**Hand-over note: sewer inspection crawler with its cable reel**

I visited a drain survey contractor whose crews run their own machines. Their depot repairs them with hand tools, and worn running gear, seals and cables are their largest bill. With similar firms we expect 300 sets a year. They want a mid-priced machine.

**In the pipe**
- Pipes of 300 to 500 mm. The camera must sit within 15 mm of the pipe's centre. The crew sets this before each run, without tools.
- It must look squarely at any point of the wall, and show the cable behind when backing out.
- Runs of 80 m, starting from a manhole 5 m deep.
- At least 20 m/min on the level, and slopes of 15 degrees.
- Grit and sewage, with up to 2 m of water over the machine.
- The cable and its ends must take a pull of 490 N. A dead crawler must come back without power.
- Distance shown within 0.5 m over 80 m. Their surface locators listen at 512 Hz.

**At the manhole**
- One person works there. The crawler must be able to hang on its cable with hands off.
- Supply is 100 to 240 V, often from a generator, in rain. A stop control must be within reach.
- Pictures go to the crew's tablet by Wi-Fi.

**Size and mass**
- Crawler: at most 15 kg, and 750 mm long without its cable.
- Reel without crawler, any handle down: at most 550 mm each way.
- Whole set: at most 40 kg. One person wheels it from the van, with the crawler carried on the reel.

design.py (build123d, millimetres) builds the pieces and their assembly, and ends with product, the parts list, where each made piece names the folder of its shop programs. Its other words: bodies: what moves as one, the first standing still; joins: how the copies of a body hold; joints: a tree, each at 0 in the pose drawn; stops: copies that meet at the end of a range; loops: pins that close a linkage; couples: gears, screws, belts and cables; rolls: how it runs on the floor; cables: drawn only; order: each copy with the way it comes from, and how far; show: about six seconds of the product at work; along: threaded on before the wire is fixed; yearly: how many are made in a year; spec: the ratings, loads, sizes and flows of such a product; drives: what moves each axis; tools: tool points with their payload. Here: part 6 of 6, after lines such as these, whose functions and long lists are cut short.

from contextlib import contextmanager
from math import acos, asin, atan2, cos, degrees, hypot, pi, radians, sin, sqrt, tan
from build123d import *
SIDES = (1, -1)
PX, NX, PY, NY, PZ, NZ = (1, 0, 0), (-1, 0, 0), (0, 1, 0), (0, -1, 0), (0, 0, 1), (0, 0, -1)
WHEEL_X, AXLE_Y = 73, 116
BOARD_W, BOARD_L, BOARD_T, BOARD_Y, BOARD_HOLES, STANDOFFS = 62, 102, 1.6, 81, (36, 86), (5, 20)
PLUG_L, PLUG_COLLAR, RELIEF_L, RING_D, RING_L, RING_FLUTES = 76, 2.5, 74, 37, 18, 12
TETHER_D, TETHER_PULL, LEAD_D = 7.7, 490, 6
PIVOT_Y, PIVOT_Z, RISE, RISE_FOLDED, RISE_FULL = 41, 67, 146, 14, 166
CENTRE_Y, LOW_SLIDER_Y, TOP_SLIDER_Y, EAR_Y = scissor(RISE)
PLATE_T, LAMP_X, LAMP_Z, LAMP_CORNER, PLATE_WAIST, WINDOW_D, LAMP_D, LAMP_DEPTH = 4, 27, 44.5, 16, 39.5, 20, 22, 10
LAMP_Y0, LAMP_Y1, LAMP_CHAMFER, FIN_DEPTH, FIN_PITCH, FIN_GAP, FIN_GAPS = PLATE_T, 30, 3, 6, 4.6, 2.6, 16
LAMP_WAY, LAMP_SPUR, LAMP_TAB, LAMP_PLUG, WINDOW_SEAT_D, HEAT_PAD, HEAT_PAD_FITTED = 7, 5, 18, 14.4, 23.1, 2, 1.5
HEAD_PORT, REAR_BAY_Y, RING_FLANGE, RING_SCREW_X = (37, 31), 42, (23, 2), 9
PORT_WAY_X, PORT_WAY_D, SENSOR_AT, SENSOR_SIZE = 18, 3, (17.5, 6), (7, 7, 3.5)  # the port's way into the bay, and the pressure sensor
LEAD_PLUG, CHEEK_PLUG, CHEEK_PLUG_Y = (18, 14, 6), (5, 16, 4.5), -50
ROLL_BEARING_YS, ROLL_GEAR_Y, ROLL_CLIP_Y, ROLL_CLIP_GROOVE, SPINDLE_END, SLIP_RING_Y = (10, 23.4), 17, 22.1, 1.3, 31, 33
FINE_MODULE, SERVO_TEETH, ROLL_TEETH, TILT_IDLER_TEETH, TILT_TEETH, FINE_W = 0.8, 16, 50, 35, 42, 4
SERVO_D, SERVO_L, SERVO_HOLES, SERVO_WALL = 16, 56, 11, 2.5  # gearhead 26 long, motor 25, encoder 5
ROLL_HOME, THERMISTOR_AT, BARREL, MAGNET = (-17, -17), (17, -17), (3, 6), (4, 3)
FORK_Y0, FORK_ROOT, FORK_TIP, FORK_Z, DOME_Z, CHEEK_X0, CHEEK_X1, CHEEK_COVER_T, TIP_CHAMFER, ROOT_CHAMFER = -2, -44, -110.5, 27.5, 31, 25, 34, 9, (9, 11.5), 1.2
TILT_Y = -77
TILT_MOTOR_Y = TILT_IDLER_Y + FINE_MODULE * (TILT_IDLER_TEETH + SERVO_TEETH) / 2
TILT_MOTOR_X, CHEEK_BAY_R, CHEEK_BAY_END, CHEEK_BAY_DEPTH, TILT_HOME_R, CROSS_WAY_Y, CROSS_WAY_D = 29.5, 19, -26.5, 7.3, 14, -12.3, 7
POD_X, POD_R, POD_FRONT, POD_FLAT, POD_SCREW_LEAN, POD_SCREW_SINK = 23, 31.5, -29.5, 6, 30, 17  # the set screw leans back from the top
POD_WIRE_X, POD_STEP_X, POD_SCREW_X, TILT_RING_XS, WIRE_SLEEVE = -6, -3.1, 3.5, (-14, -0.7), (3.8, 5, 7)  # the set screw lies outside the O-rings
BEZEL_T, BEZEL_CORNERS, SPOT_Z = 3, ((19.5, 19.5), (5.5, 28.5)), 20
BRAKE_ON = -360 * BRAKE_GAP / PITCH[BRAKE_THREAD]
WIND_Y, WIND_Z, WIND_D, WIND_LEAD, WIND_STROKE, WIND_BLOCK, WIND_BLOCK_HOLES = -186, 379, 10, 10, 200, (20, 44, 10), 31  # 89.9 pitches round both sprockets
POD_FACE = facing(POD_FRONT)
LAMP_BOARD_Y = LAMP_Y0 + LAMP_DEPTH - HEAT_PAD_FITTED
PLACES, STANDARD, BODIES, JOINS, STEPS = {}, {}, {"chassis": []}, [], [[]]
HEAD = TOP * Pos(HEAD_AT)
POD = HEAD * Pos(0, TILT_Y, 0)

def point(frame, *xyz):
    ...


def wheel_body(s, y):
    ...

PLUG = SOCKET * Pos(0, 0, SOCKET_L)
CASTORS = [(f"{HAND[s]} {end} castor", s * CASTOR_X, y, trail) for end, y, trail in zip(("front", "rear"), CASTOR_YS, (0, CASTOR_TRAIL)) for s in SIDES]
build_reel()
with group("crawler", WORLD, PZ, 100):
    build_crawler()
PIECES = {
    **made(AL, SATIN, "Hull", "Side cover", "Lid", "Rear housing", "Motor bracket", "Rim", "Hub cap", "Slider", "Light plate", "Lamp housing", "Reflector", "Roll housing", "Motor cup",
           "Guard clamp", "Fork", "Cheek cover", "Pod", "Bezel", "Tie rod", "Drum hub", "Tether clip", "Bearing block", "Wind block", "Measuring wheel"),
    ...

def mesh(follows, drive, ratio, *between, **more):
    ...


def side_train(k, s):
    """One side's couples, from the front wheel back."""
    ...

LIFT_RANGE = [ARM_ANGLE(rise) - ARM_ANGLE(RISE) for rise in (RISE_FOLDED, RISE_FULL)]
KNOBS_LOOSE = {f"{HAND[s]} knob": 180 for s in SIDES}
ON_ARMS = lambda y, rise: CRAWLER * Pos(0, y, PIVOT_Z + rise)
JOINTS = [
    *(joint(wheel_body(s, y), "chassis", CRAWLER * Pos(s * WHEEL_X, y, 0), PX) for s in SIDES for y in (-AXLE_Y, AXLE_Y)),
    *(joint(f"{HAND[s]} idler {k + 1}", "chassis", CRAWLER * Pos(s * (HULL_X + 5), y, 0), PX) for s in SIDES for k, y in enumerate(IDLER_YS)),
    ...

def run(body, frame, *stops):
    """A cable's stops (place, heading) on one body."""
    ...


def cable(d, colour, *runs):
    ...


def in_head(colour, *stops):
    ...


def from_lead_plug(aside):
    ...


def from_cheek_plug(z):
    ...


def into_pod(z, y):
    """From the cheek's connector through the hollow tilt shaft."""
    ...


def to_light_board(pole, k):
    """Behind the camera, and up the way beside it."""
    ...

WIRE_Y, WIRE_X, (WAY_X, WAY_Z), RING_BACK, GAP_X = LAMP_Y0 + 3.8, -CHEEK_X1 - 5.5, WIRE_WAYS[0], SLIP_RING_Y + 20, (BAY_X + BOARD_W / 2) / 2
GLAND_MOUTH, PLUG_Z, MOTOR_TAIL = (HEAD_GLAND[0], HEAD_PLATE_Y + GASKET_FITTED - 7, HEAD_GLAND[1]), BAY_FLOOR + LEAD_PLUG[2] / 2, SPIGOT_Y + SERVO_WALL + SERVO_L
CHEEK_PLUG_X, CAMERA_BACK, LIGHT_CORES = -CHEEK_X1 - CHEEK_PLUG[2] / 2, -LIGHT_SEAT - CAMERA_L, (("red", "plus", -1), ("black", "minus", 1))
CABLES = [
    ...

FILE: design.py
    in_head("red", from_lead_plug(6), ((16, 56.5, -8), PZ), ((7, 56.5, 11), (-1, 0, 0.9)), ((0, 61, 15.6), PY), ((0, MOTOR_TAIL - 1, 15.6), PY), ((0, MOTOR_TAIL + 4, 20), PZ), ((0, MOTOR_TAIL, 24.5), NY)),
    in_head("white", from_lead_plug(-3), ((13, 46.5, -16), PZ), ((0, 46.5, -14), NX), ((ROLL_HOME[0], REAR_BAY_Y - 1, ROLL_HOME[1]), NY), ((ROLL_HOME[0], LAMP_Y0 + 1 + BARREL[1], ROLL_HOME[1]), NY)),
    in_head("white", from_lead_plug(-4.5), ((THERMISTOR_AT[0], REAR_BAY_Y - 1, THERMISTOR_AT[1]), NY), ((THERMISTOR_AT[0], ROLL_GEAR_Y, THERMISTOR_AT[1]), NY)),
    in_head("blue", from_lead_plug(2.5), ((16, 48, -10), (0.2, -0.3, 1)), ((SENSOR_AT[0], REAR_BAY_Y + SENSOR_SIZE[2] / 2, SENSOR_AT[1] - SENSOR_SIZE[1] / 2), PZ)),
    *(in_head("red", from_lead_plug(k + s / 2), ((18 + k, 51, -6), PZ), *[((0, 53, 11 + k), NX)] * (s < 0), ((s * WAY_X, 49, 18 + k), (0, -0.3, 1)), ((s * WAY_X, REAR_BAY_Y, WAY_Z + k), NY), ((s * WAY_X, 14, WAY_Z + k), NY),
              ((s * 21, WIRE_Y, WAY_Z + k), (s, 0, 0)), *[((s * LAMP_X, WIRE_Y, 12), NZ)] * (k < 0), ((s * LAMP_X, LAMP_BOARD_Y - BOARD_T, k * (LAMP_Z - LAMP_PLUG)), (0, 1, 2 * k))) for s in SIDES for k in SIDES),
    # the slip ring's rotor leads, to the connector in the wire cheek
    cable(2.5, "grey", run("fork", HEAD, ((0, SLIP_RING_Y - 8, 0), NY), ((2, -2, 0), NY), ((-9, CROSS_WAY_Y - 0.5, 0), NX), ((-CHEEK_X1 + 4, CROSS_WAY_Y + 1, 0), NX), ((WIRE_X + 0.5, -22, 0), NY),
                           ((CHEEK_PLUG_X, CHEEK_PLUG_Y + CHEEK_PLUG[1] / 2, 0), NY))),
    # from that connector: tilt motor, its Hall switch, camera (video pair; supply), light board
    cable(1.5, "red", run("fork", HEAD, from_cheek_plug(-1.5), ((CHEEK_PLUG_X, -63, -6.5), NZ), ((CHEEK_PLUG_X, -57, -11), PY), ((CHEEK_PLUG_X - 1, -34, -5), (0, 1, 0.4)), ((TILT_MOTOR_X - SERVO_L, TILT_MOTOR_Y, -3), PX))),
    cable(1.2, "white", run("fork", HEAD, from_cheek_plug(1.5), ((WIRE_X + 1, TILT_Y + 6, TILT_HOME_R - 2), (0, -1, 0.6)), ((-CHEEK_X1, TILT_Y, TILT_HOME_R), PX))),
    *(cable(1.4, colour, into_pod(z, 0), run("pod", POD * POD_FACE.location, ((POD_WIRE_X, z, CAMERA_BACK), PZ))) for colour, z in (("grey", 0.75), ("black", -0.75))),
    *(cable(1, colour, into_pod(0, 1.1 * k), run("pod", POD * POD_FACE.location, ((POD_WIRE_X + 1.1 * k, 0.6, -21), (0, 0.2, 1)), *to_light_board(pole, k))) for colour, pole, k in LIGHT_CORES),
]

product = {
    "name": "Sewer inspection crawler with cable reel",
    "yearly": 300,
    "pieces": PIECES,
    "bodies": BODIES,
    "joins": JOINS,
    "joints": JOINTS,
    "stops": [*({"joint": "lift", "at": end, "between": ["Slide bush-1", other]} for end, other in zip(LIFT_RANGE, ("Outer arm-1", "Left rail-1"))),
              {"joint": "brake screw", "at": BRAKE_ON, "between": ["Brake screw-1", "Brake shoe-1"]}],
    "loops": [
        {"type": "slot", "between": ["chassis", "inner arms"], "at": point(ON_ARMS(LOW_SLIDER_Y, 0), 0, 0, 0), "axis": PX, "along": PY},
        {"between": ["slider", "outer arms"], "at": point(ON_ARMS(TOP_SLIDER_Y, RISE), 0, 0, 0), "axis": PX},
    ],
    "couples": [
        *side_train(0, 1), *side_train(1, -1),
        mesh("roll motor", "head roll", -ROLL_TEETH / SERVO_TEETH, "Head pinion-2", "Roll gear-1"),
        mesh("tilt idler", "head tilt", -TILT_TEETH / TILT_IDLER_TEETH, "Tilt idler-1", "Tilt gear-1"),
        mesh("tilt motor", "tilt idler", -TILT_IDLER_TEETH / SERVO_TEETH, "Head pinion-1", "Tilt idler-1"),
        {"follows": "wind screw", "drive": "drum", "between": ["Screw sprocket-1", "Drum sprocket-1"], "belt": "Chain-1"},
        mesh("carriage", "wind screw", WIND_LEAD / 360, "Wind follower-1", "Wind screw-1", unit=True),
    ],
    "drives": [
        *({"joint": wheel_body(s, -1), "by": [f"Drive motor-{k + 1}", f"Drive motor output-{k + 1}"], "rated": 6.5, "peak": 8.5, "speed": 315} for k, s in enumerate(SIDES)),
        {"joint": "head roll", "by": ["Head motor-2", "Head motor output-2"], "rated": 0.8, "peak": 1.5, "speed": 30},
        {"joint": "head tilt", "by": ["Head motor-1", "Head motor output-1"], "rated": 0.65, "peak": 1.2, "speed": 36},
    ],
    # The camera is the tool and carries nothing; the crawler's load is the tether that it tows.
    "tools": [{"on": "Pod-1", "at": point(POD, 0, POD_FRONT - BEZEL_T, 0), "payload_kg": 0}],
    "rolls": {"along": NY, "wheels": [*([wheel_body(s, y), f"Tyre-{2 * k + n + 1}"] for k, s in enumerate(SIDES) for n, y in enumerate((-AXLE_Y, AXLE_Y))),
                                      *([castor[0], f"Castor tread-{k + 1}"] for k, castor in enumerate(CASTORS))]},
    # Mains 100-240 V 5 A, by a cord with a 30 mA RCD plug: fused inlet, two-pole switch, power supply; the earth core has its own screw in the box, and the lid its own stud.
    # 56 V 6.2 A: power supply, stop button (cuts all drives), reel board (8 A fuse), slip ring, two tether cores, main board (8 A fuse), drive board.
    # The warm tether's two cores have 2.97 ohms: the crawler's rated 185 W take 4.3 A and leave 43 V, its peak of 223 W takes 5.7 A and leaves 39 V.
    # 12 V 1 A and 5 V from the reel board: fan, modem with antenna, cable encoder (black lead). Data runs on the tether's other two cores.
    # 36 V 5 A from the drive board: three DRV8870 (3.6 A) for each wheel motor (1.7 A), and 5 V for its Hall sensors; the shorted windings brake.
    # The three share one shunt, so the chip that feeds the winding chops it at 2.2 A; the controller reads that shunt too, and cuts a stalled motor.
    # Hauled in, powered or not, the motors feed that rail: at 38.3 V a comparator switches the brake resistor on (22 ohms, 67 W, into the hull); a turn of the crank a second gives 32 W.
    # 12 V 5 A and 5 V from the main board: modem, sonde, rear camera and its light board; by the orange lead the four lamps (0.75 A each, dimmed as the thermistor
    # passes 55 C), the roll motor (DRV8870, 0.3 A peak) and its Hall switch; on through the head's slip ring the tilt motor (the same), its Hall switch, the camera
    # and its light board. A video switch on the main board gives the modem one camera at a time.
    # Hull and head are purged with dry nitrogen and closed 0.2 bar under the air, which presses lips and windows on their seats. A pressure sensor on the main board
    # and one in the roll housing (5 V, by the orange lead) show a leak before the crawler goes into the water.
    "cables": CABLES,
    "order": STEPS[0],
    "show": [
        {"move": KNOBS_LOOSE, "seconds": 0.4},
        {"move": {"lift": LIFT_RANGE[0]}, "seconds": 0.8},
        {"move": {"lift": 0}, "seconds": 0.8},
        {"move": dict.fromkeys(KNOBS_LOOSE, 0), "seconds": 0.3},
        {"light": True, "seconds": 0.3},
        {"move": {"roll": 300, "drum": 720}, "seconds": 1.5},
        {"move": {"brake screw": BRAKE_ON}, "seconds": 0.4},
        {"move": {"head tilt": 80}, "seconds": 0.7},
        {"move": {"head roll": 180}, "seconds": 1.2},
        {"move": {"head roll": 0, "head tilt": 0}, "seconds": 1},
    ],
    "spec": {"grams": 35200,
             "volts": 230, "watts": 350,
             "loads": [{"on": "Strain relief-1", "newtons": TETHER_PULL, "way": PY, "at": point(PLUG, 0, 0, PLUG_L + RELIEF_L)}]},
}
